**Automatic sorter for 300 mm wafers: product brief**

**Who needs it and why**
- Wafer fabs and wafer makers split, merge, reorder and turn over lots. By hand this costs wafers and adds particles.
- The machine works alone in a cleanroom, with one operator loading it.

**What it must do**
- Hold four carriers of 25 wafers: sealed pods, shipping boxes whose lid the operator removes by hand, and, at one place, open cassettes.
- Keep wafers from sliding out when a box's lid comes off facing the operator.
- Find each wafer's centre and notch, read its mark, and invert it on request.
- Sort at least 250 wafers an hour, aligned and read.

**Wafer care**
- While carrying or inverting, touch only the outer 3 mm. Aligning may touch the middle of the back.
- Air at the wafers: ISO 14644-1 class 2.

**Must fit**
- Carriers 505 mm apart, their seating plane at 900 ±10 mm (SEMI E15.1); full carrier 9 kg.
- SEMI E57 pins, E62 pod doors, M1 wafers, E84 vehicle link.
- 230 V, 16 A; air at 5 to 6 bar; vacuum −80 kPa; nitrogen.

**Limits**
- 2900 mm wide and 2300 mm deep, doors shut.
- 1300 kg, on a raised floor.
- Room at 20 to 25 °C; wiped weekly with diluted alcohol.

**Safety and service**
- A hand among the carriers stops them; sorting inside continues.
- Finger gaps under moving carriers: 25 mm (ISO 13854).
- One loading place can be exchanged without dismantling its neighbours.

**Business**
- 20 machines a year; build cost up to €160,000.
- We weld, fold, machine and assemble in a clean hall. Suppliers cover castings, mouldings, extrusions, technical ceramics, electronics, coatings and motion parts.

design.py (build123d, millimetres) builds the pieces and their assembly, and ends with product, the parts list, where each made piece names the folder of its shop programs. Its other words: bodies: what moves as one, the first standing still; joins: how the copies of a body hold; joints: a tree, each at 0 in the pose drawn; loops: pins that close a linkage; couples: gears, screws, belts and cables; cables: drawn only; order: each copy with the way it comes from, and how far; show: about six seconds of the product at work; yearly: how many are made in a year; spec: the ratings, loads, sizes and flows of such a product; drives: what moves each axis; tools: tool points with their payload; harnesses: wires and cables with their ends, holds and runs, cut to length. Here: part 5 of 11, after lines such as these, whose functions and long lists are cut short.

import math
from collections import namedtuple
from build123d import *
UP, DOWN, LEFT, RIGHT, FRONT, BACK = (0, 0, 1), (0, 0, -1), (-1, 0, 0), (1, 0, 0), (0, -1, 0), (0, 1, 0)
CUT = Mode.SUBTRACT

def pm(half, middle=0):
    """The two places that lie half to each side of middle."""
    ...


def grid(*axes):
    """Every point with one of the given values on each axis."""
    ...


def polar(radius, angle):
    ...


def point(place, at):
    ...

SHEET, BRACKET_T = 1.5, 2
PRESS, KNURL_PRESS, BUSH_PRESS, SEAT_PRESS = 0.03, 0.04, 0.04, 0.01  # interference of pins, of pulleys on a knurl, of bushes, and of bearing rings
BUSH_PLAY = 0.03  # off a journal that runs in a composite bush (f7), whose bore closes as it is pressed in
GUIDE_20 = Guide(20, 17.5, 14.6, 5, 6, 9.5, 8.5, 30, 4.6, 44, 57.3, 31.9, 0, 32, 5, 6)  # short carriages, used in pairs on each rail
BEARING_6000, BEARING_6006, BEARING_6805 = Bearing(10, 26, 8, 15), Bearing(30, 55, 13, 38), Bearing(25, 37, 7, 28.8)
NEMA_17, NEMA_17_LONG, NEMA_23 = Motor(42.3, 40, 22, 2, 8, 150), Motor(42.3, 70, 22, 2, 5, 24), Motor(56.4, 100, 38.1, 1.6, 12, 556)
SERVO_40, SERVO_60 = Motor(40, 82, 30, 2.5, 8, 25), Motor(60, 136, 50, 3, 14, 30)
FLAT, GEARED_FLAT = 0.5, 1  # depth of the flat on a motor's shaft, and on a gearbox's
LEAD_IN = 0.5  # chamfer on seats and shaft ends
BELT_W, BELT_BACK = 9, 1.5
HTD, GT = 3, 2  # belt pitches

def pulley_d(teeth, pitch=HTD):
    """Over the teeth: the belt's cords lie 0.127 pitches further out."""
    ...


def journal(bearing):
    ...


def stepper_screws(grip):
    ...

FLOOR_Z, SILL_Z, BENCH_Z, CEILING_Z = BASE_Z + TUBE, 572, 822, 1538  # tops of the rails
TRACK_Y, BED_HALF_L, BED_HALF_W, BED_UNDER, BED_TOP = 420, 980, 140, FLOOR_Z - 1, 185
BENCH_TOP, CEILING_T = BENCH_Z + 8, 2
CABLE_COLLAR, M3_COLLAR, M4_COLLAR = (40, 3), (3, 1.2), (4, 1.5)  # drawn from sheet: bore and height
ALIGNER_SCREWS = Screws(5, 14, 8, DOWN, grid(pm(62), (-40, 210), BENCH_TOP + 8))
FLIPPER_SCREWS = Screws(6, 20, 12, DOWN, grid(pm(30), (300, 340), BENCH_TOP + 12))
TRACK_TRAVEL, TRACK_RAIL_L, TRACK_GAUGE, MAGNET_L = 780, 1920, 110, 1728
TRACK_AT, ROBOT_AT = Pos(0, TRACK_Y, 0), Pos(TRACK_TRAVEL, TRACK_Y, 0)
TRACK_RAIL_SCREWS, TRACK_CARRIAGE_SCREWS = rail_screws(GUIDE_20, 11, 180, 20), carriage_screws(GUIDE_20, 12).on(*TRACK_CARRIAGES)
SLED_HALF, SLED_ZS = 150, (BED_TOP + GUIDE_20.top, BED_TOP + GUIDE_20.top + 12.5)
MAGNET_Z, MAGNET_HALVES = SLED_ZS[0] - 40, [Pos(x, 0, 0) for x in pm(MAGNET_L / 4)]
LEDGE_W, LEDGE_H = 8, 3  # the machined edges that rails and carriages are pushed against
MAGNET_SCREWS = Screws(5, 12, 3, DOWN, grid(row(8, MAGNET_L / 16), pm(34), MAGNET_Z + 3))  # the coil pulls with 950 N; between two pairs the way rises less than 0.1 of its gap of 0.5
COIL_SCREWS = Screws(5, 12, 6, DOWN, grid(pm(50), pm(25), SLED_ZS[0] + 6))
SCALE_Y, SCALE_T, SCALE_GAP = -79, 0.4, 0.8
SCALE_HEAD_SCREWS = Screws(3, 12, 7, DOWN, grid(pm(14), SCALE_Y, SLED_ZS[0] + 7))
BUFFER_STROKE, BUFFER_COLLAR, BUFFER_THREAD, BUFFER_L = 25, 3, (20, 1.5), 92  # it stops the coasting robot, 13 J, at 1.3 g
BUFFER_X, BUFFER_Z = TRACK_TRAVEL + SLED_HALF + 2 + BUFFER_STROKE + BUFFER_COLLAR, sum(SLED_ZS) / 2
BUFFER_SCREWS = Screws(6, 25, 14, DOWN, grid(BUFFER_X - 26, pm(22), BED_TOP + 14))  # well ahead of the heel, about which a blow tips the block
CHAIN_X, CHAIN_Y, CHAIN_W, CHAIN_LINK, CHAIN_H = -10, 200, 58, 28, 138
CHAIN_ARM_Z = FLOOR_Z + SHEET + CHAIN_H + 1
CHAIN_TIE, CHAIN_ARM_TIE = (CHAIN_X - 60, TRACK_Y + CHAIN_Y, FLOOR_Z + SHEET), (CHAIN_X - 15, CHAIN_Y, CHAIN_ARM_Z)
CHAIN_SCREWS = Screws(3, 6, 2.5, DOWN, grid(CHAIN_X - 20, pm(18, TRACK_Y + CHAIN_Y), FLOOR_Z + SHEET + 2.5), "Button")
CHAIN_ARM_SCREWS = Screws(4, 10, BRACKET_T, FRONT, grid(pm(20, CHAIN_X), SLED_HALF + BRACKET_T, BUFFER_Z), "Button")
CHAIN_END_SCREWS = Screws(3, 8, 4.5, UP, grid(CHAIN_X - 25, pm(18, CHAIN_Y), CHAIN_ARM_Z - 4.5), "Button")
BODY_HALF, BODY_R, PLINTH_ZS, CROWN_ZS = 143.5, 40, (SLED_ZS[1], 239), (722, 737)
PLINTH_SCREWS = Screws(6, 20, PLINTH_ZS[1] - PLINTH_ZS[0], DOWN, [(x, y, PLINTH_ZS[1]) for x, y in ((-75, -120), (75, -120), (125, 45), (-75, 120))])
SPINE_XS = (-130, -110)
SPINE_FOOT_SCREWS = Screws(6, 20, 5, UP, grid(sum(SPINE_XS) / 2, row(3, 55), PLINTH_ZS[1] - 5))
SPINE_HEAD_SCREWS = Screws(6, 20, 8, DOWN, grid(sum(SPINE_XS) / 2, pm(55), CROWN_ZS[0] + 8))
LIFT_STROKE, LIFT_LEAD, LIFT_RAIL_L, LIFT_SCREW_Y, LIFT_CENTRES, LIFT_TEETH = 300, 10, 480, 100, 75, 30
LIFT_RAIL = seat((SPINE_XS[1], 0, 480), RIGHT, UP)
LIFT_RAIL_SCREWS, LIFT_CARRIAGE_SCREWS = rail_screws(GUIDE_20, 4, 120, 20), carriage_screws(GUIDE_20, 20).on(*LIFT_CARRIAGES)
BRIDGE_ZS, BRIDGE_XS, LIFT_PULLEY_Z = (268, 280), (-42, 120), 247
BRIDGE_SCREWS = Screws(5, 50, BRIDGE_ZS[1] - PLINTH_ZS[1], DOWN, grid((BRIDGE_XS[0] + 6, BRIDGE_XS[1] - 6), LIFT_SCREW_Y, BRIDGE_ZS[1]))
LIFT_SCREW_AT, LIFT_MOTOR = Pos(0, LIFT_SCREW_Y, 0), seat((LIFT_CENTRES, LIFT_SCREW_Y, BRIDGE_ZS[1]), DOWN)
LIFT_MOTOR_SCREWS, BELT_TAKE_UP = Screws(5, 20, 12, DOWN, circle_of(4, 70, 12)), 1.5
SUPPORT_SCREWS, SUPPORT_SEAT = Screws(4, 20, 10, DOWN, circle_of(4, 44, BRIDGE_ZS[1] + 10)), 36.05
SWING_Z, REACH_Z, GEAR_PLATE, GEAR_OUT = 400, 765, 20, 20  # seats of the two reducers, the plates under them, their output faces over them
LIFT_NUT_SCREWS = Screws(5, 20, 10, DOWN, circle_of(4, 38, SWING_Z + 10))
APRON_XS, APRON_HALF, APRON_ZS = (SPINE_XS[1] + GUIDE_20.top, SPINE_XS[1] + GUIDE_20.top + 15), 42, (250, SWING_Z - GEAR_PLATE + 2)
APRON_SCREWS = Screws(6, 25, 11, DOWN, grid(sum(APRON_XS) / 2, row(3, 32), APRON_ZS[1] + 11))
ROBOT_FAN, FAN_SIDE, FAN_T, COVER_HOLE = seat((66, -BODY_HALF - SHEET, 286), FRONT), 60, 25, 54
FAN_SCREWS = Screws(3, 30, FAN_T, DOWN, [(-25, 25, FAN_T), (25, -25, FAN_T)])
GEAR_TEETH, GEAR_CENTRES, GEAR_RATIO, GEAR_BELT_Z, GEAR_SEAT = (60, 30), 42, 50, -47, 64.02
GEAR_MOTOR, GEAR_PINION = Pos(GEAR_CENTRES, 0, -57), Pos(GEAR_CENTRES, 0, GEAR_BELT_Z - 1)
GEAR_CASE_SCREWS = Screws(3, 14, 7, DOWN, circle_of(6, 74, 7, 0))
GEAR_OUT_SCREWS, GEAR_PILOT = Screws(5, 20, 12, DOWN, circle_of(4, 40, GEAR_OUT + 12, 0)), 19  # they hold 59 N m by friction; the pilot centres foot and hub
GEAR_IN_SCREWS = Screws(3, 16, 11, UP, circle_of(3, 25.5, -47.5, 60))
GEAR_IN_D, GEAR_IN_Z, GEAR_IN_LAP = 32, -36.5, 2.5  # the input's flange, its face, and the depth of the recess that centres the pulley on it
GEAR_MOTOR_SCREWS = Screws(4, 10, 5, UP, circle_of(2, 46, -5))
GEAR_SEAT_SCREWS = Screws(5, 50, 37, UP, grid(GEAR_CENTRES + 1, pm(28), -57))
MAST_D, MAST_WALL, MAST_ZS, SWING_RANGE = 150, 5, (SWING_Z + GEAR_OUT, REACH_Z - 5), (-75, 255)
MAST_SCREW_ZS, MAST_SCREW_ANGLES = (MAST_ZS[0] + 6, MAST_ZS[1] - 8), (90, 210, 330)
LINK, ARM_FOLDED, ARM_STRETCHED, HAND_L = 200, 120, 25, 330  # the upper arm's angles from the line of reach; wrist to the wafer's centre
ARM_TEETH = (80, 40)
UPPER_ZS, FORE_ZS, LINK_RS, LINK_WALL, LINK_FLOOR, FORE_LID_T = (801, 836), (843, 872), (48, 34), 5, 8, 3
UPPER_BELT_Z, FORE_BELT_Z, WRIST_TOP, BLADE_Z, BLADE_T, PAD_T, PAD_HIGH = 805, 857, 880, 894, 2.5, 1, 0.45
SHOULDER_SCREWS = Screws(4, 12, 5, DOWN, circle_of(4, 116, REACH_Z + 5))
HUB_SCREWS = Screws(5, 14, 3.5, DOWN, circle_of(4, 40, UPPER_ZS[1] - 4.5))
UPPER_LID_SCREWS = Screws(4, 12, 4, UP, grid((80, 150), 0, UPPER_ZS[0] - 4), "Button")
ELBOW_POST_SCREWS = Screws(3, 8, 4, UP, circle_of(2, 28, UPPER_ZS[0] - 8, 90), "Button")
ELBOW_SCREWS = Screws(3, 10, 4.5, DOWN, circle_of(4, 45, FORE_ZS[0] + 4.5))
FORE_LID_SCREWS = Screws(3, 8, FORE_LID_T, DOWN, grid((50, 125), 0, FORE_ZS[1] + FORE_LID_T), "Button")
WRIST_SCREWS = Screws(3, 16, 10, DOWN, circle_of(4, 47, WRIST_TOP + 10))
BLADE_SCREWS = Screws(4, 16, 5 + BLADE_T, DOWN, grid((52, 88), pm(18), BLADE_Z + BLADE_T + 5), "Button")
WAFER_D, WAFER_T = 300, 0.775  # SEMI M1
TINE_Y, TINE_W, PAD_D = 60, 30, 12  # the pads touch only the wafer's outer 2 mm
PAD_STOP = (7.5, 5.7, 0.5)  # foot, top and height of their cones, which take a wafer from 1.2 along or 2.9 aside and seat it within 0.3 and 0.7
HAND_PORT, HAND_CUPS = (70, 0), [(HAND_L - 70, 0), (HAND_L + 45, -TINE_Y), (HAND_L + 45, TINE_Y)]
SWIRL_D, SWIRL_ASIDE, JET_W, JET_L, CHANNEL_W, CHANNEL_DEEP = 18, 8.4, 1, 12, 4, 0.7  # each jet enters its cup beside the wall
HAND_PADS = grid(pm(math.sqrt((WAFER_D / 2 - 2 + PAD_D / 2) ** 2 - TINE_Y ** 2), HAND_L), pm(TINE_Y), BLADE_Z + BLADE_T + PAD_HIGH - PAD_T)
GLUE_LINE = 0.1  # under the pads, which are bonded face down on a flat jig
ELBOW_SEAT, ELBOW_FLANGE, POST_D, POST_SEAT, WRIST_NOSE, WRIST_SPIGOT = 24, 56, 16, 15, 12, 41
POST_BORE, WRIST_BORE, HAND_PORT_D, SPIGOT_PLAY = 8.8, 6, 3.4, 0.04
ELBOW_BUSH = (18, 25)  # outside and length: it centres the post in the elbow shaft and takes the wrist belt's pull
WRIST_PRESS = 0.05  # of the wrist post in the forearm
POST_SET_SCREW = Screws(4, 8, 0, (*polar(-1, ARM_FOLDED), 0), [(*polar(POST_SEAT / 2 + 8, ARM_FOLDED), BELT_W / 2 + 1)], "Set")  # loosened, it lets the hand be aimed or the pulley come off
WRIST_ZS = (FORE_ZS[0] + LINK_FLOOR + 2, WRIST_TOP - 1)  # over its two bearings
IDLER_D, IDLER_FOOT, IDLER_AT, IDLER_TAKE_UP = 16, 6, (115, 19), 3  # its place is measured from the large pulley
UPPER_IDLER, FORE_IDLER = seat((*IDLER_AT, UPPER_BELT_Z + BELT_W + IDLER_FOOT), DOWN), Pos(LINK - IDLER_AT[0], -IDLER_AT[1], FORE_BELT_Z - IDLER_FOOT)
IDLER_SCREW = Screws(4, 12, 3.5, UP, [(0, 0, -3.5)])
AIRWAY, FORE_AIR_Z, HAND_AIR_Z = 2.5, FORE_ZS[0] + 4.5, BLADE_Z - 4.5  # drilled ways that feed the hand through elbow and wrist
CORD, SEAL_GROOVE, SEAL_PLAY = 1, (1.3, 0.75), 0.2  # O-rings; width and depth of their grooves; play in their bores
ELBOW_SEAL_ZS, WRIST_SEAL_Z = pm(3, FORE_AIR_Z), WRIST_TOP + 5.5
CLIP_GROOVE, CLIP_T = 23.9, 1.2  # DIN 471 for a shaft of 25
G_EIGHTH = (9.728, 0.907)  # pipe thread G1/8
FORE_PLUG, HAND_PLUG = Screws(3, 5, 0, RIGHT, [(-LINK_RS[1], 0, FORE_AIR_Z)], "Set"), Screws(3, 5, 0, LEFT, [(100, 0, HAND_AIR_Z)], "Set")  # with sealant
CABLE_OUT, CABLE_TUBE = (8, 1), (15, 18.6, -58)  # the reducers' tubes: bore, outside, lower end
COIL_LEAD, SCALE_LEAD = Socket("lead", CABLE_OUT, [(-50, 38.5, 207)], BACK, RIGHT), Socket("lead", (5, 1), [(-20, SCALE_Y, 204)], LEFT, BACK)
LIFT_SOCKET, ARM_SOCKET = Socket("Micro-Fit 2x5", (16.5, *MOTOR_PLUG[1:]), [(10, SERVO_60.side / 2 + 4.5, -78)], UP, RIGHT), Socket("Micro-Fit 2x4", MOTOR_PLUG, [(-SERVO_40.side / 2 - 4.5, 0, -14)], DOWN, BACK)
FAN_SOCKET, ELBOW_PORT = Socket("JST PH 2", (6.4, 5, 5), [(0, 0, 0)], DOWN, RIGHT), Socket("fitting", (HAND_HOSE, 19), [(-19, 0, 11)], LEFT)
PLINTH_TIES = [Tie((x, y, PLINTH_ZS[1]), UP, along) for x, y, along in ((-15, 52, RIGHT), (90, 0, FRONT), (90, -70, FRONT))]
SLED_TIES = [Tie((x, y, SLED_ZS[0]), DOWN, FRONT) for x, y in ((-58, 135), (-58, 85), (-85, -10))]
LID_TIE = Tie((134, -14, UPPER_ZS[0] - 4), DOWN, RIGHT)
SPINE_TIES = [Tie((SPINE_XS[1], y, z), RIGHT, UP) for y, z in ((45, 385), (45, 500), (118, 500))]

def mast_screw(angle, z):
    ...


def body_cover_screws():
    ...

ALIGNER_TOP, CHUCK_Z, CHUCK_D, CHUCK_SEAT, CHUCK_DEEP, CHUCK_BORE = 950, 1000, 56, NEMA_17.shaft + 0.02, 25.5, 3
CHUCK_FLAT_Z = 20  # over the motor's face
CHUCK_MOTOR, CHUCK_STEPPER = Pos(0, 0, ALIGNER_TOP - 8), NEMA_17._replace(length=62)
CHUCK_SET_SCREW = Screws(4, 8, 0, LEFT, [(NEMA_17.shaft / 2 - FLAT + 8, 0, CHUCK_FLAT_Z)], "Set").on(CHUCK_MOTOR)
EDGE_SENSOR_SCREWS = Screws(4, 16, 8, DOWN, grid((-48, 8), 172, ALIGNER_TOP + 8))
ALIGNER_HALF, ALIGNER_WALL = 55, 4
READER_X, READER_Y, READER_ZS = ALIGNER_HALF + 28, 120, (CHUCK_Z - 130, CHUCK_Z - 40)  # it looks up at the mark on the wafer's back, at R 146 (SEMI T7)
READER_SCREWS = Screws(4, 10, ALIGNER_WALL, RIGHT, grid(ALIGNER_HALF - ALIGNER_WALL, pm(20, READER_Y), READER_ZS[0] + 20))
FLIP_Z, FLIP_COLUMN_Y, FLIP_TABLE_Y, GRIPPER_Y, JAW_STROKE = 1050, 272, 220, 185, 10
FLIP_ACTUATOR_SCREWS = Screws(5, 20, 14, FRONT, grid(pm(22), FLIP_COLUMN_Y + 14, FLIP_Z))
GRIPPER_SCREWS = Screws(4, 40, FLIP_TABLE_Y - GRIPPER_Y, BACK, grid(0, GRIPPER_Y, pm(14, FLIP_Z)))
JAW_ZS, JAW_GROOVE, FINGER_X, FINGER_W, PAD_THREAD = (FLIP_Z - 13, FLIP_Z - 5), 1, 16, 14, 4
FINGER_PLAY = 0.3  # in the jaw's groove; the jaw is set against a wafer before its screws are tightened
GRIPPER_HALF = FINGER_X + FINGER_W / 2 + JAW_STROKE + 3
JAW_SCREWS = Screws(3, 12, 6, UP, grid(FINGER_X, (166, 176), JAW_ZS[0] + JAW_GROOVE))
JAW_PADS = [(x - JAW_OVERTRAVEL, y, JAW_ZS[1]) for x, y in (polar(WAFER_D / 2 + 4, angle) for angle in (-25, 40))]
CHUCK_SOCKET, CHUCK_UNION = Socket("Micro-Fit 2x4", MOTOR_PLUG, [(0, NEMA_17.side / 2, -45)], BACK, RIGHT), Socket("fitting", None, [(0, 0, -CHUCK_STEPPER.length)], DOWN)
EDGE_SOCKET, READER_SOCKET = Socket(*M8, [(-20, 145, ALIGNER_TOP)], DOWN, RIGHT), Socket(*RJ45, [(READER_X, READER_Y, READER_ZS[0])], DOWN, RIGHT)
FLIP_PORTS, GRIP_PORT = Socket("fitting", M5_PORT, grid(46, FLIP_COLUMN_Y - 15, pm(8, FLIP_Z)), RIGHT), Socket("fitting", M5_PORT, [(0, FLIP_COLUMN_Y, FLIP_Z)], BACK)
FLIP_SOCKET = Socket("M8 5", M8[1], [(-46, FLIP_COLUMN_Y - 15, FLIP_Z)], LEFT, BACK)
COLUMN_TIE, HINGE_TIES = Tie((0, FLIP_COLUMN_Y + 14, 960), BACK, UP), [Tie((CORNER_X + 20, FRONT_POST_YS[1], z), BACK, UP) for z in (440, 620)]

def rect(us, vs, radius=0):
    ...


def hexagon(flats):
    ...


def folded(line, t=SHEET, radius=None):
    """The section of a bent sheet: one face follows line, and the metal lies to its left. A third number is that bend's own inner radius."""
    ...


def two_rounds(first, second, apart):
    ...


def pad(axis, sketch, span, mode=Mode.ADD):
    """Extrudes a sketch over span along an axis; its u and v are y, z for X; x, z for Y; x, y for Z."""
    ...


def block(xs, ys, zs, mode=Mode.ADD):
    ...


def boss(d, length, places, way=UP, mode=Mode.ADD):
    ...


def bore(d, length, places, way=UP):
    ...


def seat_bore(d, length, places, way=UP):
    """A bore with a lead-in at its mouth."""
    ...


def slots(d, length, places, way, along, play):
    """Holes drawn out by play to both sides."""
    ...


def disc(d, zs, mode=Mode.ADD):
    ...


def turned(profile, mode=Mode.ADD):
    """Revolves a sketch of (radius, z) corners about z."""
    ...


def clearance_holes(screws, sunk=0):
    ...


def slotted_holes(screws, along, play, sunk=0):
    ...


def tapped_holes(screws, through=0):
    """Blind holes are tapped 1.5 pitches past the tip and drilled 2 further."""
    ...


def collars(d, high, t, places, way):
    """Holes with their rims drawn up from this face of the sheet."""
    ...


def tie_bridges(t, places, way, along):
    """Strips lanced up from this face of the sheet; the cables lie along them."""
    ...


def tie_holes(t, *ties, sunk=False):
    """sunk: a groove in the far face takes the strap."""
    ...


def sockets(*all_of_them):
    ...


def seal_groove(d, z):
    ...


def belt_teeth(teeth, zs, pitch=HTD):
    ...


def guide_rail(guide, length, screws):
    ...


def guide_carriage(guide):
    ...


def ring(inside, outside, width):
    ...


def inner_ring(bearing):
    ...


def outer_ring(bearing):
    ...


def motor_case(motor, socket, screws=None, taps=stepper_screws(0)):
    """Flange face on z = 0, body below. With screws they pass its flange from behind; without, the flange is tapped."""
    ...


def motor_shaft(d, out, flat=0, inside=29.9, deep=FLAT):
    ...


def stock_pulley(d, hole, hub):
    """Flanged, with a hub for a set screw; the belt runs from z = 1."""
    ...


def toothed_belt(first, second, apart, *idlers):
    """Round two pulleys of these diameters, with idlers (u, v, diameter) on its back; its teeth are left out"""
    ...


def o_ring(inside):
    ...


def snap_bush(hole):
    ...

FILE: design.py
def make_magnet_way():
    with BuildPart() as way:
        block(pm(MAGNET_L / 4 - 0.1), pm(40), (MAGNET_Z, MAGNET_Z + 8.2))
        slotted_holes(MAGNET_SCREWS, RIGHT, 0.5, 6)
    return way.part


def make_motor_coil():
    with BuildPart() as coil:
        pad("Z", rect(pm(73), pm(38.5), 3), (MAGNET_Z + 8.7, SLED_ZS[0]))
        tapped_holes(COIL_SCREWS, 7)
        sockets(COIL_LEAD)
    return coil.part


def make_track_scale():
    with BuildPart() as tape:
        block(pm(TRACK_TRAVEL + 30), pm(4, SCALE_Y), (BED_TOP, BED_TOP + SCALE_T))
    return tape.part


def make_scale_head():
    with BuildPart() as head:
        pad("Z", rect(pm(20), pm(8, SCALE_Y), 2), (BED_TOP + SCALE_T + SCALE_GAP, SLED_ZS[0]))
        tapped_holes(SCALE_HEAD_SCREWS, 7)
        sockets(SCALE_LEAD)
    return head.part


def make_track_sled():
    with BuildPart() as sled:
        edge = -TRACK_GAUGE - GUIDE_20.block_w / 2
        pad("Z", rect(pm(SLED_HALF), (edge - LEDGE_W, SLED_HALF), 6), (SLED_ZS[0] - LEDGE_H, SLED_ZS[1]))
        block(pm(SLED_HALF), (edge, SLED_HALF), (SLED_ZS[0] - LEDGE_H, SLED_ZS[0]), CUT)
        clearance_holes(TRACK_CARRIAGE_SCREWS, 7)
        tie_holes(SLED_ZS[1] - SLED_ZS[0], *SLED_TIES, sunk=True)
        clearance_holes(COIL_SCREWS, 7)
        clearance_holes(SCALE_HEAD_SCREWS, 7)
        tapped_holes(PLINTH_SCREWS, 13)
        tapped_holes(CHAIN_ARM_SCREWS)
    return sled.part


def make_buffer_block():
    toe, foot, top = BUFFER_X - 36, BED_TOP + BUFFER_SCREWS.grip, BUFFER_Z + 20
    with BuildPart() as post:
        pad("Y", [(toe, BED_TOP), (BED_HALF_L, BED_TOP), (BED_HALF_L, top, -1), (BUFFER_X, top, -1), (BUFFER_X, foot, 7), (toe, foot, -1)], pm(32))
        bore(BUFFER_THREAD[0], BED_HALF_L - BUFFER_X, [(BUFFER_X, 0, BUFFER_Z)], RIGHT)
        clearance_holes(BUFFER_SCREWS)
    return post.part


def make_track_buffer():
    """Its plunger and its lock nut are one with the body"""
    r, tip, back = BUFFER_THREAD[0] / 2, BUFFER_COLLAR + BUFFER_STROKE, BUFFER_X - BED_HALF_L
    with BuildPart() as buffer:
        turned([(0, -BUFFER_L), (r, -BUFFER_L), (r, BUFFER_COLLAR), (3, BUFFER_COLLAR), (3, tip, 1), (0, tip)])
        pad("Z", hexagon(26), (back - 8, back))
    return buffer.part

def make_cable_chain():
    low, run, pitch = FLOOR_Z + SHEET, TRACK_TRAVEL + CHAIN_H, 31

    def loop(less):
        line = [(CHAIN_X, low + less), (run - less, low + less), (run - less, low + CHAIN_H - less), (CHAIN_X + TRACK_TRAVEL, low + CHAIN_H - less)]
        return folded(line, CHAIN_LINK - 2 * less, CHAIN_H / 2 - CHAIN_LINK - 0.5 + less)

    with BuildPart() as chain:
        pad("Y", loop(0), pm(CHAIN_W / 2, CHAIN_Y))
        pad("Y", loop(2.5), pm(CHAIN_W / 2 - 5.5, CHAIN_Y), CUT)
        with Locations(*grid([CHAIN_X + pitch * (k + 0.5) for k in range(27)], CHAIN_Y, (low + CHAIN_LINK, low + CHAIN_H))):
            Box(18, CHAIN_W - 11, 6, mode=CUT)  # between the links' bars
        block((CHAIN_X - 35, CHAIN_X), pm(CHAIN_W / 2, CHAIN_Y), (low, low + 2.5))  # fixed end
        clearance_holes(CHAIN_SCREWS.on(TRACK_AT.inverse()))
    return chain.part


def make_chain_bracket():
    """Its ears hang on the last link's pins, which are left out"""
    end, low = CHAIN_X - 0.5, CHAIN_ARM_Z - CHAIN_LINK - 1
    plate = CHAIN_ARM_Z - CHAIN_END_SCREWS.grip
    with BuildPart() as bracket:
        pad("Y", [(CHAIN_X - 35, CHAIN_ARM_Z), (CHAIN_X - 35, plate), (CHAIN_X - 18, plate), (end, low), (CHAIN_X + 26, low, 13), (CHAIN_X + 26, CHAIN_ARM_Z, 13)], pm(CHAIN_W / 2 + 3, CHAIN_Y))
        block(pm(40, CHAIN_X), pm(CHAIN_W / 2 + 0.5, CHAIN_Y), (low, plate), CUT)
        block((end, end + 40), pm(CHAIN_W / 2 + 0.5, CHAIN_Y), (plate, CHAIN_ARM_Z), CUT)
        block((CHAIN_X - 31, end), pm(8, CHAIN_Y), (plate, CHAIN_ARM_Z), CUT)  # for the cable tie
        clearance_holes(CHAIN_END_SCREWS)
    return bracket.part


def make_chain_arm():
    top = CHAIN_ARM_Z + BRACKET_T
    with BuildPart() as arm:
        pad("X", folded([(CHAIN_Y + CHAIN_W / 2, top), (SLED_HALF, top), (SLED_HALF, SLED_ZS[0] - 2)], BRACKET_T), pm(35, CHAIN_X))
        tie_bridges(BRACKET_T, [CHAIN_ARM_TIE], DOWN, RIGHT)
        collars(*M3_COLLAR, BRACKET_T, [(x, y, top) for x, y, _ in CHAIN_END_SCREWS.heads], UP)
        clearance_holes(CHAIN_ARM_SCREWS)
    return arm.part


# ---- Robot body and lift
def body_outline():
    return rect(pm(BODY_HALF), pm(BODY_HALF), BODY_R)


def cover_threads():
    for angle in (0, 180):
        tapped_holes(body_cover_screws().on(Rot(0, 0, angle)))


def make_robot_plinth():
    with BuildPart() as plinth:
        pad("Z", body_outline(), PLINTH_ZS)
        block((-BODY_HALF, SPINE_XS[0]), pm(70), (PLINTH_ZS[1], PLINTH_ZS[1] + LEDGE_H))
        clearance_holes(PLINTH_SCREWS)
        clearance_holes(SPINE_FOOT_SCREWS, 7)
        tapped_holes(BRIDGE_SCREWS, 12)
        tie_holes(PLINTH_ZS[1] - PLINTH_ZS[0], *PLINTH_TIES, sunk=True)
        cover_threads()
    return plinth.part


def make_robot_spine():
    with BuildPart() as spine:
        _, y, z = SPINE_TIES[-1].at
        wing = [(70, z - 15, 12), (y + 14, z - 15, 5), (y + 14, z + 15, 5), (70, z + 15, 12)]  # the lift's cables hang from it
        pad("X", [(-70, PLINTH_ZS[1]), (70, PLINTH_ZS[1]), *wing, (70, CROWN_ZS[0]), (-70, CROWN_ZS[0])], SPINE_XS)
        block((SPINE_XS[1], SPINE_XS[1] + LEDGE_H), (GUIDE_20.width / 2, GUIDE_20.width / 2 + LEDGE_W), (PLINTH_ZS[1], CROWN_ZS[0]))
        tie_holes(20, *SPINE_TIES)
        tapped_holes(LIFT_RAIL_SCREWS.on(LIFT_RAIL), 20)
        tapped_holes(SPINE_FOOT_SCREWS)
        tapped_holes(SPINE_HEAD_SCREWS)
    return spine.part


def make_robot_crown():
    with BuildPart() as crown:
        pad("Z", body_outline(), CROWN_ZS)
        disc(MAST_D + 2, CROWN_ZS, CUT)  # gap seal round the mast
        disc(MAST_D + 8, (CROWN_ZS[0], CROWN_ZS[1] - 5), CUT)
        seat_bore(BEARING_6000.outside - SEAT_PRESS, BEARING_6000.width, [(0, LIFT_SCREW_Y, CROWN_ZS[0])])
        bore(20, 12, [(0, LIFT_SCREW_Y, CROWN_ZS[0])])
        clearance_holes(SPINE_HEAD_SCREWS, 7)
        cover_threads()
    return crown.part


def make_robot_cover():
    out = BODY_HALF + SHEET
    with BuildPart() as cover:
        pad("Z", folded([(-out, -0.5), (-out, -out), (out, -out), (out, -0.5)], radius=BODY_R), (PLINTH_ZS[0] + 0.5, CROWN_ZS[1]))
        bore(COVER_HOLE, SHEET, [ROBOT_FAN.position], BACK)  # cables on one side, exhaust on the other
        collars(*M3_COLLAR, SHEET, [(x, -BODY_HALF, z) for x, _, z in FAN_SCREWS.on(ROBOT_FAN).heads], BACK)
        clearance_holes(body_cover_screws())
    return cover.part


def make_cover_bush():
    """Its web shuts the hole round the bundle, so that the fan draws on the mast's gap."""
    with BuildPart() as bush:
        add(snap_bush(COVER_HOLE))
        turned(rect((13, COVER_HOLE / 2), (0, 1.5)))
    return bush.part


def make_robot_fan():
    """It draws air in at the mast's gap, so that the drives' dust leaves by the floor. It moves twice the 19 m3/h that the sinking mast displaces."""
    with BuildPart() as fan:
        pad("Z", rect(pm(FAN_SIDE / 2), pm(FAN_SIDE / 2), 3), (0, FAN_T))
        turned(rect((14, FAN_SIDE / 2 - 1.5), (0, FAN_T)), CUT)
        with Locations((0, 0, FAN_T - 1)), PolarLocations(21, 4):
            Box(17, 3, 2)
        with Locations((0, 0, 11)), PolarLocations(19, 7):
            Box(15, 16, 1, rotation=(40, 0, 0))
        clearance_holes(FAN_SCREWS)
        sockets(FAN_SOCKET)
    return fan.part


def make_lift_rail():
    return guide_rail(GUIDE_20, LIFT_RAIL_L, LIFT_RAIL_SCREWS)


def make_lift_carriage():
    return guide_carriage(GUIDE_20)


def make_lift_bridge():
    with BuildPart() as bridge:
        block(BRIDGE_XS, pm(32, LIFT_SCREW_Y), (PLINTH_ZS[1], BRIDGE_ZS[1]))
        block((BRIDGE_XS[0] + 12, BRIDGE_XS[1] - 12), pm(32, LIFT_SCREW_Y), (PLINTH_ZS[1], BRIDGE_ZS[0]), CUT)
        seat_bore(SUPPORT_SEAT, 12, [(0, LIFT_SCREW_Y, BRIDGE_ZS[1])], DOWN)
        slots(SERVO_60.pilot + 0.2, 12, [LIFT_MOTOR.position], DOWN, RIGHT, BELT_TAKE_UP)
        tapped_holes(SUPPORT_SCREWS.on(LIFT_SCREW_AT), 12)
        slotted_holes(LIFT_MOTOR_SCREWS.on(LIFT_MOTOR), RIGHT, BELT_TAKE_UP)
        clearance_holes(BRIDGE_SCREWS)
    return bridge.part


def make_screw_support():
    top = BRIDGE_ZS[1]
    with BuildPart() as housing:
        pad("Z", rect(pm(22), pm(22), 6), (top, top + 10))
        disc(36, (top - 16, top))
        disc(19.1, pm(16, top), CUT)
        clearance_holes(SUPPORT_SCREWS)
    return housing.part


def make_screw_support_sleeve():
    return ring(12, 19, 28.5)


def make_lift_screw():
    low, top, fixed, free = LIFT_PULLEY_Z, CROWN_ZS[0], (12 + SEAT_PRESS) / 2, journal(BEARING_6000) / 2
    with BuildPart() as screw:
        turned([(0, low), (5, low), (5, low + 16.5), (fixed, low + 16.5), (fixed, low + 45), (8, low + 45), (8, top - 2), (7, top - 2), (7, top), (free, top), (free, top + 10), (0, top + 10)])
        block((5 - FLAT, 6), pm(5), (low, low + 16), CUT)
    return screw.part


def make_lift_nut():
    with BuildPart() as nut:
        disc(28, (SWING_Z - 47, SWING_Z))
        pad("Z", rect(pm(24), pm(20), 9), (SWING_Z, SWING_Z + 10))
        disc(16.1, pm(47, SWING_Z), CUT)
        clearance_holes(LIFT_NUT_SCREWS)
    return nut.part


def make_steady_bearing_inner():
    return inner_ring(BEARING_6000)


def make_steady_bearing_outer():
    return outer_ring(BEARING_6000)


def make_lift_motor():
    return motor_case(SERVO_60, LIFT_SOCKET, taps=LIFT_MOTOR_SCREWS)


def make_lift_motor_shaft():
    return motor_shaft(SERVO_60.shaft, SERVO_60.out, 20)


def make_lift_pinion():
    return stock_pulley(pulley_d(LIFT_TEETH), SERVO_60.shaft, 24)


def make_lift_pulley():
    return stock_pulley(pulley_d(LIFT_TEETH), 10, 20)


def make_lift_belt():
    return toothed_belt(pulley_d(LIFT_TEETH), pulley_d(LIFT_TEETH), LIFT_CENTRES)


def reducer_seat(z):
    seat_bore(GEAR_SEAT, GEAR_PLATE, [(0, 0, z)], DOWN)
    tapped_holes(GEAR_CASE_SCREWS.on(Pos(0, 0, z)))
    tapped_holes(GEAR_SEAT_SCREWS.on(Pos(0, 0, z)))


def make_lift_apron():
    with BuildPart() as apron:
        block(APRON_XS, pm(APRON_HALF), APRON_ZS)
        clearance_holes(LIFT_CARRIAGE_SCREWS)
        tapped_holes(APRON_SCREWS)
    return apron.part


def make_lift_bracket():
    back, low = APRON_XS[0], SWING_Z - GEAR_PLATE
    with BuildPart() as bracket:
        pad("Z", [(back, -48, 5), (58, -48, 14), (58, 48, 14), (26, 60, 20), (26, LIFT_SCREW_Y + 24, 10), (-26, LIFT_SCREW_Y + 24, 10), (back, 48, 5)], (low, SWING_Z))
        block(APRON_XS, pm(LIFT_SCREW_Y), (low, APRON_ZS[1]), CUT)  # the apron stands in this step
        seat_bore(28.1, GEAR_PLATE, [(0, LIFT_SCREW_Y, SWING_Z)], DOWN)
        tapped_holes(LIFT_NUT_SCREWS.on(LIFT_SCREW_AT))
        clearance_holes(APRON_SCREWS, 7)
        reducer_seat(SWING_Z)
    return bracket.part


# ---- Geared drive of swing and reach: origin on the reducer's seat
def make_reducer_case():
    with BuildPart() as case:
        turned([(12.1, -28.5), (32, -28.5), (32, 0), (42, 0), (42, 7), (32, 7), (32, 18), (27.05, 18), (27.05, 8), (12.1, 8)])
        clearance_holes(GEAR_CASE_SCREWS)
    return case.part


def make_reducer_output():
    with BuildPart() as output:
        inside, outside, end = CABLE_TUBE  # it keeps the cables off the fast input shaft
        pilot = (GEAR_PILOT - SPIGOT_PLAY) / 2
        turned([(12.1, 8.1), (27, 8.1), (27, GEAR_OUT), (pilot, GEAR_OUT), (pilot, GEAR_OUT + 4, -LEAD_IN), (inside / 2, GEAR_OUT + 4, 1),
                (inside / 2, end), (outside / 2, end), (outside / 2, GEAR_OUT - 2), (12.1, GEAR_OUT - 2)])
        tapped_holes(GEAR_OUT_SCREWS, 10)
    return output.part


def make_reducer_input():
    with BuildPart() as shaft:
        turned([(9.5, GEAR_IN_Z), (GEAR_IN_D / 2, GEAR_IN_Z, -LEAD_IN), (GEAR_IN_D / 2, -28.6), (12, -28.6), (12, GEAR_OUT - 2.5), (9.5, GEAR_OUT - 2.5)])
        tapped_holes(GEAR_IN_SCREWS, 6)
    return shaft.part


def make_reducer_pulley():
    zs = (GEAR_IN_Z - GEAR_IN_SCREWS.grip, GEAR_IN_Z + GEAR_IN_LAP)
    with BuildPart() as pulley:
        turned(rect((CABLE_TUBE[1] / 2 + 0.5, pulley_d(GEAR_TEETH[0], GT) / 2), zs))
        disc(GEAR_IN_D + SPIGOT_PLAY, (GEAR_IN_Z, zs[1]), CUT)
        belt_teeth(GEAR_TEETH[0], zs, GT)
        clearance_holes(GEAR_IN_SCREWS)
    return pulley.part


def make_motor_seat():
    (near, far), (first, second) = pm(21, GEAR_CENTRES), pm(10, GEAR_CENTRES + 1)
    side = [(near, 22), (first, 34), (second, 34), (far, 21)]
    with BuildPart() as cradle:
        pad("Z", [(x, -y) for x, y in side] + side[::-1], (-57, -51))
        for y in pm(28):
            block((first, second), pm(6, y), (-57, -GEAR_PLATE))
        seat_bore(SERVO_40.pilot + 0.1, 6, [GEAR_MOTOR.position])
        tapped_holes(GEAR_MOTOR_SCREWS.on(GEAR_MOTOR), 6)
        slotted_holes(GEAR_SEAT_SCREWS, RIGHT, BELT_TAKE_UP)
    return cradle.part


def make_arm_motor():
    return motor_case(SERVO_40, ARM_SOCKET, screws=GEAR_MOTOR_SCREWS)


def make_arm_motor_shaft():
    return motor_shaft(SERVO_40.shaft, SERVO_40.out, 16)


def make_arm_pinion():
    return stock_pulley(pulley_d(GEAR_TEETH[1], GT), SERVO_40.shaft, 18)


def make_reducer_belt():
    return toothed_belt(*(pulley_d(teeth, GT) for teeth in GEAR_TEETH), GEAR_CENTRES)


# ---- Mast and arm
def mast_threads(z):
    for angle in MAST_SCREW_ANGLES:
        tapped_holes(mast_screw(angle, z))


def make_mast_foot():
    with BuildPart() as foot:
        turned(rect((GEAR_PILOT / 2, MAST_D / 2 - MAST_WALL - 0.02), (MAST_ZS[0], MAST_ZS[0] + 12), -LEAD_IN))
        clearance_holes(GEAR_OUT_SCREWS.on(Pos(0, 0, SWING_Z)))
        mast_threads(MAST_SCREW_ZS[0])
    return foot.part


def mast_bore():
    """The tube is bored at both ends, and stands on the foot by the shoulder."""
    r, (low, top) = MAST_D / 2 - MAST_WALL, MAST_ZS
    return [(r + LEAD_IN, low), (r, low + LEAD_IN), (r, low + 12), (r - 1, low + 12), (r - 1, top - 16), (r, top - 16), (r, top - LEAD_IN), (r + LEAD_IN, top)]


def make_mast():
    with BuildPart() as mast:
        turned(mast_bore() + [(MAST_D / 2, z) for z in MAST_ZS[::-1]])
        for angle in MAST_SCREW_ANGLES:
            bore(4.5, MAST_D, grid(0, 0, MAST_SCREW_ZS), (*polar(1, angle), 0))
    return mast.part


def make_mast_head():
    spigot = MAST_D / 2 - MAST_WALL - 0.02
    with BuildPart() as head:
        turned([(0, REACH_Z - GEAR_PLATE), (spigot - 1, REACH_Z - GEAR_PLATE), (spigot, REACH_Z - GEAR_PLATE + 1), (spigot, MAST_ZS[1]), (MAST_D / 2, MAST_ZS[1]), (MAST_D / 2, REACH_Z, -1), (0, REACH_Z)])
        reducer_seat(REACH_Z)
        tapped_holes(SHOULDER_SCREWS)
        mast_threads(MAST_SCREW_ZS[1])
    return head.part


def make_shoulder_pulley():
    r, top = pulley_d(ARM_TEETH[0]) / 2, UPPER_BELT_Z + BELT_W + 1
    with BuildPart() as pulley:
        turned([(46, REACH_Z), (64, REACH_Z), (64, REACH_Z + 5, -LEAD_IN), (51, REACH_Z + 5), (51, 795, -1), (r - 3, 795), (r - 3, UPPER_BELT_Z - 1), (r, UPPER_BELT_Z - 1), (r, top), (28, top), (28, 790), (46, 790)])
        belt_teeth(ARM_TEETH[0], (UPPER_BELT_Z - 1, top))
        clearance_holes(SHOULDER_SCREWS)
    return pulley.part


def make_shoulder_hub():
    low, top = REACH_Z + GEAR_OUT, UPPER_ZS[1] - LINK_FLOOR
    with BuildPart() as hub:
        turned(rect((GEAR_PILOT / 2, 27), (low, top), -LEAD_IN))
        block((0, 27), pm(5), (top - 10, top), CUT)  # the hand's hose passes into the arm
        clearance_holes(GEAR_OUT_SCREWS.on(Pos(0, 0, REACH_Z)), top - low)
        tapped_holes(HUB_SCREWS)
    return hub.part


def bearing_pair(x, low, top):
    """Seats for two 6805 bearings, one from each face, with a shoulder between them."""
    bore(BEARING_6805.outside - 3, top - low, [(x, 0, low)])
    for z, way in ((low, UP), (top, DOWN)):
        seat_bore(BEARING_6805.outside - SEAT_PRESS, BEARING_6805.width, [(x, 0, z)], way)


def make_upper_arm():
    (low, top), (big, small) = UPPER_ZS, LINK_RS
    roof, housing = top - LINK_FLOOR, top - 18
    with BuildPart() as arm:
        pad("Z", two_rounds(big, small, LINK), UPPER_ZS)
        chamfer(arm.edges().group_by(Axis.Z)[-1], 1)
        pad("Z", two_rounds(big - LINK_WALL, small - LINK_WALL, LINK), (low, housing), CUT)
        pad("Z", two_rounds(big - 2 * LINK_WALL, 28, 42), (low, roof), CUT)
        slots(IDLER_D + 4, 2, [UPPER_IDLER.position], DOWN, BACK, IDLER_TAKE_UP)
        disc(18.9, (roof - 2, roof))  # centres it on the hub
        boss(12, housing - low, [(x, y, low) for x, y, _ in UPPER_LID_SCREWS.heads])
        bearing_pair(LINK, housing, top)
        tapped_holes(UPPER_LID_SCREWS)
        clearance_holes(HUB_SCREWS, 5)
        slotted_holes(IDLER_SCREW.on(UPPER_IDLER), BACK, IDLER_TAKE_UP, 13)
    return arm.part


def make_upper_arm_lid():
    zs = (UPPER_ZS[0] - 4, UPPER_ZS[0])
    with BuildPart() as lid:
        pad("Z", two_rounds(*LINK_RS, LINK), zs)
        pad("Z", rect((-120, 36), pm(36), 36), zs, CUT)  # it slides on round the shoulder pulley's neck
        block((-LINK_RS[0], -24), pm(LINK_RS[0]), zs, CUT)
        bore(POST_D + 0.2, 4, [(LINK, 0, zs[0])])
        slots(6, 4, [(102, LID_TIE.at[1], zs[0])], UP, RIGHT, 16)  # the hand's hose leaves for the elbow post
        tie_holes(4, LID_TIE)
        clearance_holes(UPPER_LID_SCREWS)
        tapped_holes(ELBOW_POST_SCREWS.on(Pos(LINK, 0, 0)), 4)
    return lid.part


def make_elbow_shaft():
    low, top, r, hole = UPPER_BELT_Z - 1, UPPER_ZS[1], journal(BEARING_6805) / 2, ELBOW_BUSH[0] / 2
    with BuildPart() as shaft:
        turned([(hole, low, -LEAD_IN), (ELBOW_SEAT / 2, low, -LEAD_IN), (ELBOW_SEAT / 2, low + 14.2), (r, low + 14.7), (r, top), (14, top), (14, top + 1),
                (ELBOW_FLANGE / 2, top + 1), (ELBOW_FLANGE / 2, FORE_ZS[0], -LEAD_IN), (hole, FORE_ZS[0], -LEAD_IN)])  # knurled under the pulley
        tapped_holes(ELBOW_SCREWS, 6)
    return shaft.part


def make_elbow_bush():
    return ring(POST_D + SPIGOT_PLAY, ELBOW_BUSH[0] + BUSH_PRESS, ELBOW_BUSH[1])


def small_arm_pulley(hole, set_screw=None):
    with BuildPart() as pulley:
        disc(pulley_d(ARM_TEETH[1]), (0, BELT_W + 2))
        disc(28, (0, 14))
        for z, way in ((0, UP), (14, DOWN)):
            seat_bore(hole, 14, [(0, 0, z)], way)
        belt_teeth(ARM_TEETH[1], (0, BELT_W + 2))
        if set_screw:
            bore(set_screw.d, pulley_d(ARM_TEETH[1]), [(0, 0, set_screw.heads[0][2])], tuple(-v for v in set_screw.way))
    return pulley.part


def make_elbow_pulley():
    return small_arm_pulley(ELBOW_SEAT - KNURL_PRESS)


def make_post_pulley():
    return small_arm_pulley(POST_SEAT + SPIGOT_PLAY, POST_SET_SCREW)


def make_elbow_post():
    """Air goes up its bore and out to a gallery between two O-rings. The bush carries it; the lid only keeps it from turning."""
    low, shoulder, r = UPPER_ZS[0] - 8, FORE_BELT_Z - 1, (POST_D - BUSH_PLAY) / 2
    with BuildPart() as post:
        turned([(0, low), (19, low, -LEAD_IN), (19, low + 4), (r, low + 4), (r, shoulder), (POST_SEAT / 2, shoulder), (POST_SEAT / 2, shoulder + 14, -LEAD_IN), (0, shoulder + 14)])
        turned(rect((r - 1, r), pm(AIRWAY / 2, FORE_AIR_Z)), CUT)
        for z in ELBOW_SEAL_ZS:
            seal_groove(POST_D, z)
        disc(POST_BORE, (low, FORE_AIR_Z + 2), CUT)
        disc(G_EIGHTH[0], (low, low + 8), CUT)
        bore(2, r, [(0, 0, FORE_AIR_Z)], RIGHT)
        clearance_holes(ELBOW_POST_SCREWS)
    return post.part


def make_elbow_fitting():
    with BuildPart() as elbow:
        disc(G_EIGHTH[0], (-5.5, 0))
        pad("Z", hexagon(13), (0, 5))
        turned([(0, 5), (5, 5), (5, 17, 3), (0, 17)])
        boss(9, 19, [(0, 0, 11)], LEFT)
        disc(3, (-5.5, 12), CUT)
        sockets(ELBOW_PORT)
    return elbow.part


def make_elbow_seal():
    return o_ring(POST_D - 2 * CORD)


def make_hand_seal():
    return o_ring(WRIST_NOSE - 2 * CORD)


def make_belt_idler():
    r, low, top = IDLER_D / 2, IDLER_FOOT - 0.2, IDLER_FOOT + BELT_W + 0.2
    with BuildPart() as idler:
        turned([(0, 0), (9, 0), (9, 2), (5, 2), (5, low - 0.8), (r + 1.5, low - 0.8), (r + 1.5, low), (r, low), (r, top), (r + 1.5, top), (r + 1.5, top + 0.8), (0, top + 0.8)])
        tapped_holes(IDLER_SCREW, 10)
    return idler.part


def make_forearm():
    (low, top), (big, small) = FORE_ZS, LINK_RS
    floor = low + LINK_FLOOR
    with BuildPart() as arm:
        pad("Z", two_rounds(small, big, LINK), FORE_ZS)
        pad("Z", two_rounds(small - LINK_WALL, big - LINK_WALL, LINK), (floor, top), CUT)
        turned(rect((ELBOW_FLANGE / 2 + 0.02, small - 2), (low - 2, low)))  # centres it on the elbow shaft
        boss(28, WRIST_ZS[0] - floor, grid((0, LINK), 0, floor))
        boss(10, top - floor, [(x, y, floor) for x, y, _ in FORE_LID_SCREWS.heads])
        seat_bore(POST_D + SEAL_PLAY, WRIST_ZS[0] - low, [(0, 0, low)])
        seat_bore(journal(BEARING_6805) - WRIST_PRESS, WRIST_ZS[0] - low, [(LINK, 0, low)])
        bore(AIRWAY, small + LINK, FORE_PLUG.heads, FORE_PLUG.way)
        tapped_holes(FORE_PLUG, 6)
        tapped_holes(FORE_LID_SCREWS)
        clearance_holes(ELBOW_SCREWS, 4)
        slotted_holes(IDLER_SCREW.on(FORE_IDLER), BACK, IDLER_TAKE_UP, 5)
    return arm.part


def make_wrist_post():
    """Its head and the circlip hold the bearings between them; air goes up its bore into the hand."""
    low, top, r = FORE_ZS[0], WRIST_SEAL_Z + 2, journal(BEARING_6805) / 2
    with BuildPart() as post:
        turned([(0, low - 3), (16, low - 3, -LEAD_IN), (16, low), (r, low), (r, WRIST_TOP + 2, -LEAD_IN), (WRIST_NOSE / 2, WRIST_TOP + 2), (WRIST_NOSE / 2, top, -LEAD_IN), (0, top)])
        turned(rect((CLIP_GROOVE / 2, r), (WRIST_ZS[1], WRIST_ZS[1] + CLIP_T + 0.1)), CUT)
        seal_groove(WRIST_NOSE, WRIST_SEAL_Z)
        disc(WRIST_BORE, (FORE_AIR_Z - 2, top), CUT)
        bore(AIRWAY + 1, r, [(0, 0, FORE_AIR_Z)], LEFT)
    return post.part


def make_wrist_circlip():
    r = CLIP_GROOVE / 2
    with BuildPart() as clip:
        boss(2 * r + 4.6, CLIP_T, [(-0.7, 0, 0)])
        pad("Z", rect((r - 2, r + 4.4), pm(5), 2), (0, CLIP_T))
        disc(2 * r, (0, CLIP_T), CUT)
        block((0, 2 * r), pm(0.7), (0, CLIP_T), CUT)
        bore(2, CLIP_T, grid(r + 2, pm(2.8), 0))
    return clip.part


def make_forearm_lid():
    with BuildPart() as lid:
        pad("Z", two_rounds(*LINK_RS[::-1], LINK), (FORE_ZS[1], FORE_ZS[1] + FORE_LID_T))
        bore(57, FORE_LID_T, [(LINK, 0, FORE_ZS[1])])
        clearance_holes(FORE_LID_SCREWS)
    return lid.part


def make_wrist_pulley():
    zs = (FORE_BELT_Z - 1, FORE_BELT_Z + BELT_W + 1)
    with BuildPart() as pulley:
        disc(56, (WRIST_ZS[0], WRIST_TOP))
        disc(pulley_d(ARM_TEETH[0]), zs)
        disc(WRIST_SPIGOT, (WRIST_TOP, WRIST_TOP + 2))
        disc(BEARING_6805.outside - SEAT_PRESS + 2 * LEAD_IN, (WRIST_ZS[1], WRIST_TOP + 2), CUT)
        bearing_pair(0, *WRIST_ZS)
        belt_teeth(ARM_TEETH[0], zs)
        tapped_holes(WRIST_SCREWS)
    return pulley.part


def make_arm_bearing_inner():
    return inner_ring(BEARING_6805)


def make_arm_bearing_outer():
    return outer_ring(BEARING_6805)


def make_arm_belt():
    return toothed_belt(*map(pulley_d, ARM_TEETH), LINK, (*IDLER_AT, IDLER_D))


def make_hand_holder():
    with BuildPart() as holder:
        pad("Z", [(-30, -30, 29), (100, -30, 4), (100, 30, 4), (-30, 30, 29)], (WRIST_TOP, BLADE_Z))
        seat_bore(WRIST_SPIGOT + SPIGOT_PLAY, 3, [(0, 0, WRIST_TOP)])
        seat_bore(WRIST_NOSE + SEAL_PLAY, 8, [(0, 0, WRIST_TOP + 3)])
        bore(AIRWAY, HAND_PLUG.heads[0][0], HAND_PLUG.heads, HAND_PLUG.way)
        tapped_holes(HAND_PLUG, 6)
        bore(HAND_PORT_D, BLADE_Z - HAND_AIR_Z + 2, [(*HAND_PORT, BLADE_Z)], DOWN)
        bore(WRIST_NOSE, SEAL_GROOVE[1], [(*HAND_PORT, BLADE_Z)], DOWN)  # an O-ring seals it to the sole
        clearance_holes(WRIST_SCREWS, 4)
        tapped_holes(BLADE_SCREWS, BLADE_Z - WRIST_TOP)
    return holder.part


def fork_outline():
    (inner, outer), tip = pm(TINE_W / 2, TINE_Y), HAND_L + WAFER_D / 2
    half = [(40, 28, 3), (115, 28, 30), (165, outer, 30), (tip, outer, 12), (tip, inner, 12), (HAND_L - 35, inner, 40)]
    return [(u, -v, r) for u, v, r in half] + half[::-1]


def jet_line(y):
    return y - math.copysign(SWIRL_ASIDE, y)


def make_hand_blade():
    """Its underside has the air channels, which the sole closes; jets spin the air in three cups, whose low pressure draws the wafer's rim onto four pads."""
    low, top, half = BLADE_Z + 1, BLADE_Z + BLADE_T, CHANNEL_W / 2
    fork, tip, leg, zs = HAND_CUPS[0][0] - 2 * JET_L, HAND_CUPS[2][0] - JET_L, jet_line(HAND_CUPS[2][1]) + half, (low, low + CHANNEL_DEEP)
    with BuildPart() as blade:
        pad("Z", fork_outline(), (low, top))
        pad("Z", rect((HAND_PORT[0] - half, fork + CHANNEL_W - 1), pm(half), half), zs, CUT)
        pad("Z", folded([(tip, leg), (fork, leg), (fork, -leg), (tip, -leg)], CHANNEL_W, 20), zs, CUT)
        for x, y in HAND_CUPS:
            block((x - 2 * JET_L + half, x), pm(JET_W / 2, jet_line(y)), zs, CUT)
        bore(SWIRL_D, top - low, [(*at, low) for at in HAND_CUPS])
        bore(PAD_D + 0.1, PAD_T, [(x, y, z - GLUE_LINE) for x, y, z in HAND_PADS])
        clearance_holes(BLADE_SCREWS)
    return blade.part


def make_hand_sole():
    with BuildPart() as sole:
        pad("Z", fork_outline(), (BLADE_Z, BLADE_Z + 1))
        bore(HAND_PORT_D, 1, [(*HAND_PORT, BLADE_Z)])
        clearance_holes(BLADE_SCREWS)
    return sole.part


def make_hand_pad():
    foot, top, high = PAD_STOP
    with BuildPart() as rest:
        turned([(0, 0), (PAD_D / 2, 0), (PAD_D / 2, PAD_T), (foot / 2, PAD_T), (top / 2, PAD_T + high), (0, PAD_T + high)])
    return rest.part


def make_hand_clamp():
    with BuildPart() as clamp:
        pad("Z", rect((40, 100), pm(28), 4), (BLADE_Z + BLADE_T, BLADE_Z + BLADE_T + 5))
        clearance_holes(BLADE_SCREWS)
    return clamp.part


def make_wafer():
    with BuildPart() as wafer:
        disc(WAFER_D, (0, WAFER_T))
        pad("Z", [(1 - WAFER_D / 2, 0), (-1 - WAFER_D / 2, 2), (-1 - WAFER_D / 2, -2)], (0, WAFER_T), CUT)  # notch
    return wafer.part

# ---- Aligner
def make_aligner_housing():
    with BuildPart() as housing:
        pad("Z", rect(pm(70), (-55, 225), 8), (BENCH_TOP, BENCH_TOP + 8))
        pad("Z", rect(pm(ALIGNER_HALF), (-55, 225), 16), (BENCH_TOP, ALIGNER_TOP))
        pad("Z", rect(pm(ALIGNER_HALF - ALIGNER_WALL), (-51, 221), 12), (BENCH_TOP, ALIGNER_TOP - 8), CUT)
        disc(NEMA_17.pilot + 0.1, (ALIGNER_TOP - 8, ALIGNER_TOP), CUT)
        clearance_holes(stepper_screws(4).on(CHUCK_MOTOR), 4)
        clearance_holes(ALIGNER_SCREWS)
        clearance_holes(READER_SCREWS)
        tapped_holes(EDGE_SENSOR_SCREWS, 10)
        bore(14, 8, EDGE_SOCKET.mouths, DOWN)  # the sensor's lead
    return housing.part


def make_chuck_motor():
    return motor_case(CHUCK_STEPPER, CHUCK_SOCKET)


def make_chuck_motor_shaft():
    with BuildPart() as shaft:
        turned(rect((2, NEMA_17.shaft / 2), (-29.9, 34)))
        block((NEMA_17.shaft / 2 - FLAT, NEMA_17.shaft), pm(3), pm(3, CHUCK_FLAT_Z), CUT)
    return shaft.part


def make_aligner_chuck():
    r, low = CHUCK_D / 2, ALIGNER_TOP + 1
    seat_r, seat_top = CHUCK_SEAT / 2, low + CHUCK_DEEP
    with BuildPart() as chuck:
        turned([(seat_r, low), (15, low), (15, CHUCK_Z - 14), (r, CHUCK_Z - 6), (r, CHUCK_Z), (CHUCK_BORE / 2, CHUCK_Z), (CHUCK_BORE / 2, seat_top), (seat_r, seat_top)])
        turned(rect((r - 5, r - 3), (CHUCK_Z - 0.5, CHUCK_Z)), CUT)  # vacuum grooves
        block(pm(r - 4), pm(0.75), (CHUCK_Z - 0.5, CHUCK_Z), CUT)
        bore(CHUCK_SET_SCREW.d, 15, [point(CHUCK_MOTOR, (0, 0, CHUCK_FLAT_Z))], RIGHT)
    return chuck.part


def make_edge_sensor():
    with BuildPart() as fork:
        block((-54, 14), (164, 180), (ALIGNER_TOP, ALIGNER_TOP + 8))
        pad("X", rect((128, 190), (ALIGNER_TOP, CHUCK_Z + 55), 3), (-36, -4))
        block((-36, -4), (128, 168), (CHUCK_Z - 25, CHUCK_Z + 28), CUT)
        clearance_holes(EDGE_SENSOR_SCREWS)
        sockets(EDGE_SOCKET)
    return fork.part


def make_mark_reader():
    with BuildPart() as reader:
        pad("Z", rect(pm(28, READER_X), pm(31, READER_Y), 5), READER_ZS)
        bore(30, 3, [(READER_X, READER_Y, READER_ZS[1])], DOWN)
        tapped_holes(READER_SCREWS, 8)
        sockets(READER_SOCKET)
    return reader.part


# ---- Flipper
def make_flipper_column():
    front, back, foot = FLIP_COLUMN_Y, FLIP_COLUMN_Y + 14, BENCH_TOP + 12
    with BuildPart() as column:
        pad("X", [(front, BENCH_TOP), (355, BENCH_TOP), (355, foot), (back, foot, 8), (back, FLIP_Z + 32), (front, FLIP_Z + 32)], pm(42))
        bore(16, 14, [(0, front, FLIP_Z)], BACK)  # the gripper's hose
        clearance_holes(FLIPPER_SCREWS)
        clearance_holes(FLIP_ACTUATOR_SCREWS)
        tie_holes(14, COLUMN_TIE)
    return column.part


def make_flip_actuator():
    with BuildPart() as case:
        pad("Y", rect(pm(46), pm(25, FLIP_Z), 3), (FLIP_TABLE_Y + 10, FLIP_COLUMN_Y))
        bore(20.1, 30, [(0, FLIP_TABLE_Y + 10, FLIP_Z)], BACK)
        tapped_holes(FLIP_ACTUATOR_SCREWS, 8)
        sockets(FLIP_PORTS, GRIP_PORT, FLIP_SOCKET)
    return case.part


def make_flip_table():
    with BuildPart() as table:
        boss(45, 9.9, [(0, FLIP_TABLE_Y, FLIP_Z)], BACK)
        boss(20, 39.9, [(0, FLIP_TABLE_Y, FLIP_Z)], BACK)
        tapped_holes(GRIPPER_SCREWS, 7)
    return table.part


def make_gripper_body():
    with BuildPart() as body:
        pad("Y", rect(pm(GRIPPER_HALF), pm(20, FLIP_Z), 3), (GRIPPER_Y, FLIP_TABLE_Y))
        block(pm(GRIPPER_HALF), (GRIPPER_Y, GRIPPER_Y + 10), pm(6.05, FLIP_Z), CUT)
        clearance_holes(GRIPPER_SCREWS)
    return body.part


def make_gripper_finger():
    with BuildPart() as finger:
        block(pm(FINGER_W / 2), (160, GRIPPER_Y + 9.95), pm(6, FLIP_Z))
        tapped_holes(JAW_SCREWS.on(Pos(-FINGER_X, 0, 0)), 12)
    return finger.part


def make_flipper_jaw():
    """A groove keys it to the finger; there is one in each face, as the left jaw is the right one turned over."""
    with BuildPart() as jaw:
        pad("Z", [(4, 159), (70, 159, 30), (110, 112, 20), (110, 92, 5), (140, 78, 10), (160, 20, 60), (156, -40, 20), (131, -60, 5), (135, -76, 5), (172, -50, 20), (180, 30, 90), (140, 125, 90), (80, 182, 40), (4, 182)], JAW_ZS)
        for z in JAW_ZS:
            block(pm((FINGER_W + FINGER_PLAY) / 2, FINGER_X), (159, 182), pm(JAW_GROOVE, z), CUT)
        bore(PAD_THREAD, JAW_ZS[1] - JAW_ZS[0], JAW_PADS, DOWN)
        clearance_holes(JAW_SCREWS)
    return jaw.part


def make_jaw_pad():
    r, end = PAD_THREAD / 2, JAW_ZS[0] - JAW_ZS[1]
    with BuildPart() as roller:
        turned([(0, end), (r, end, -LEAD_IN), (r, -1.3), (r - 0.5, -1.3), (r - 0.5, 0), (7, 0), (7, 2), (4, 4.6), (4, 5.4), (7, 8), (7, 9), (0, 9)])
    return roller.part
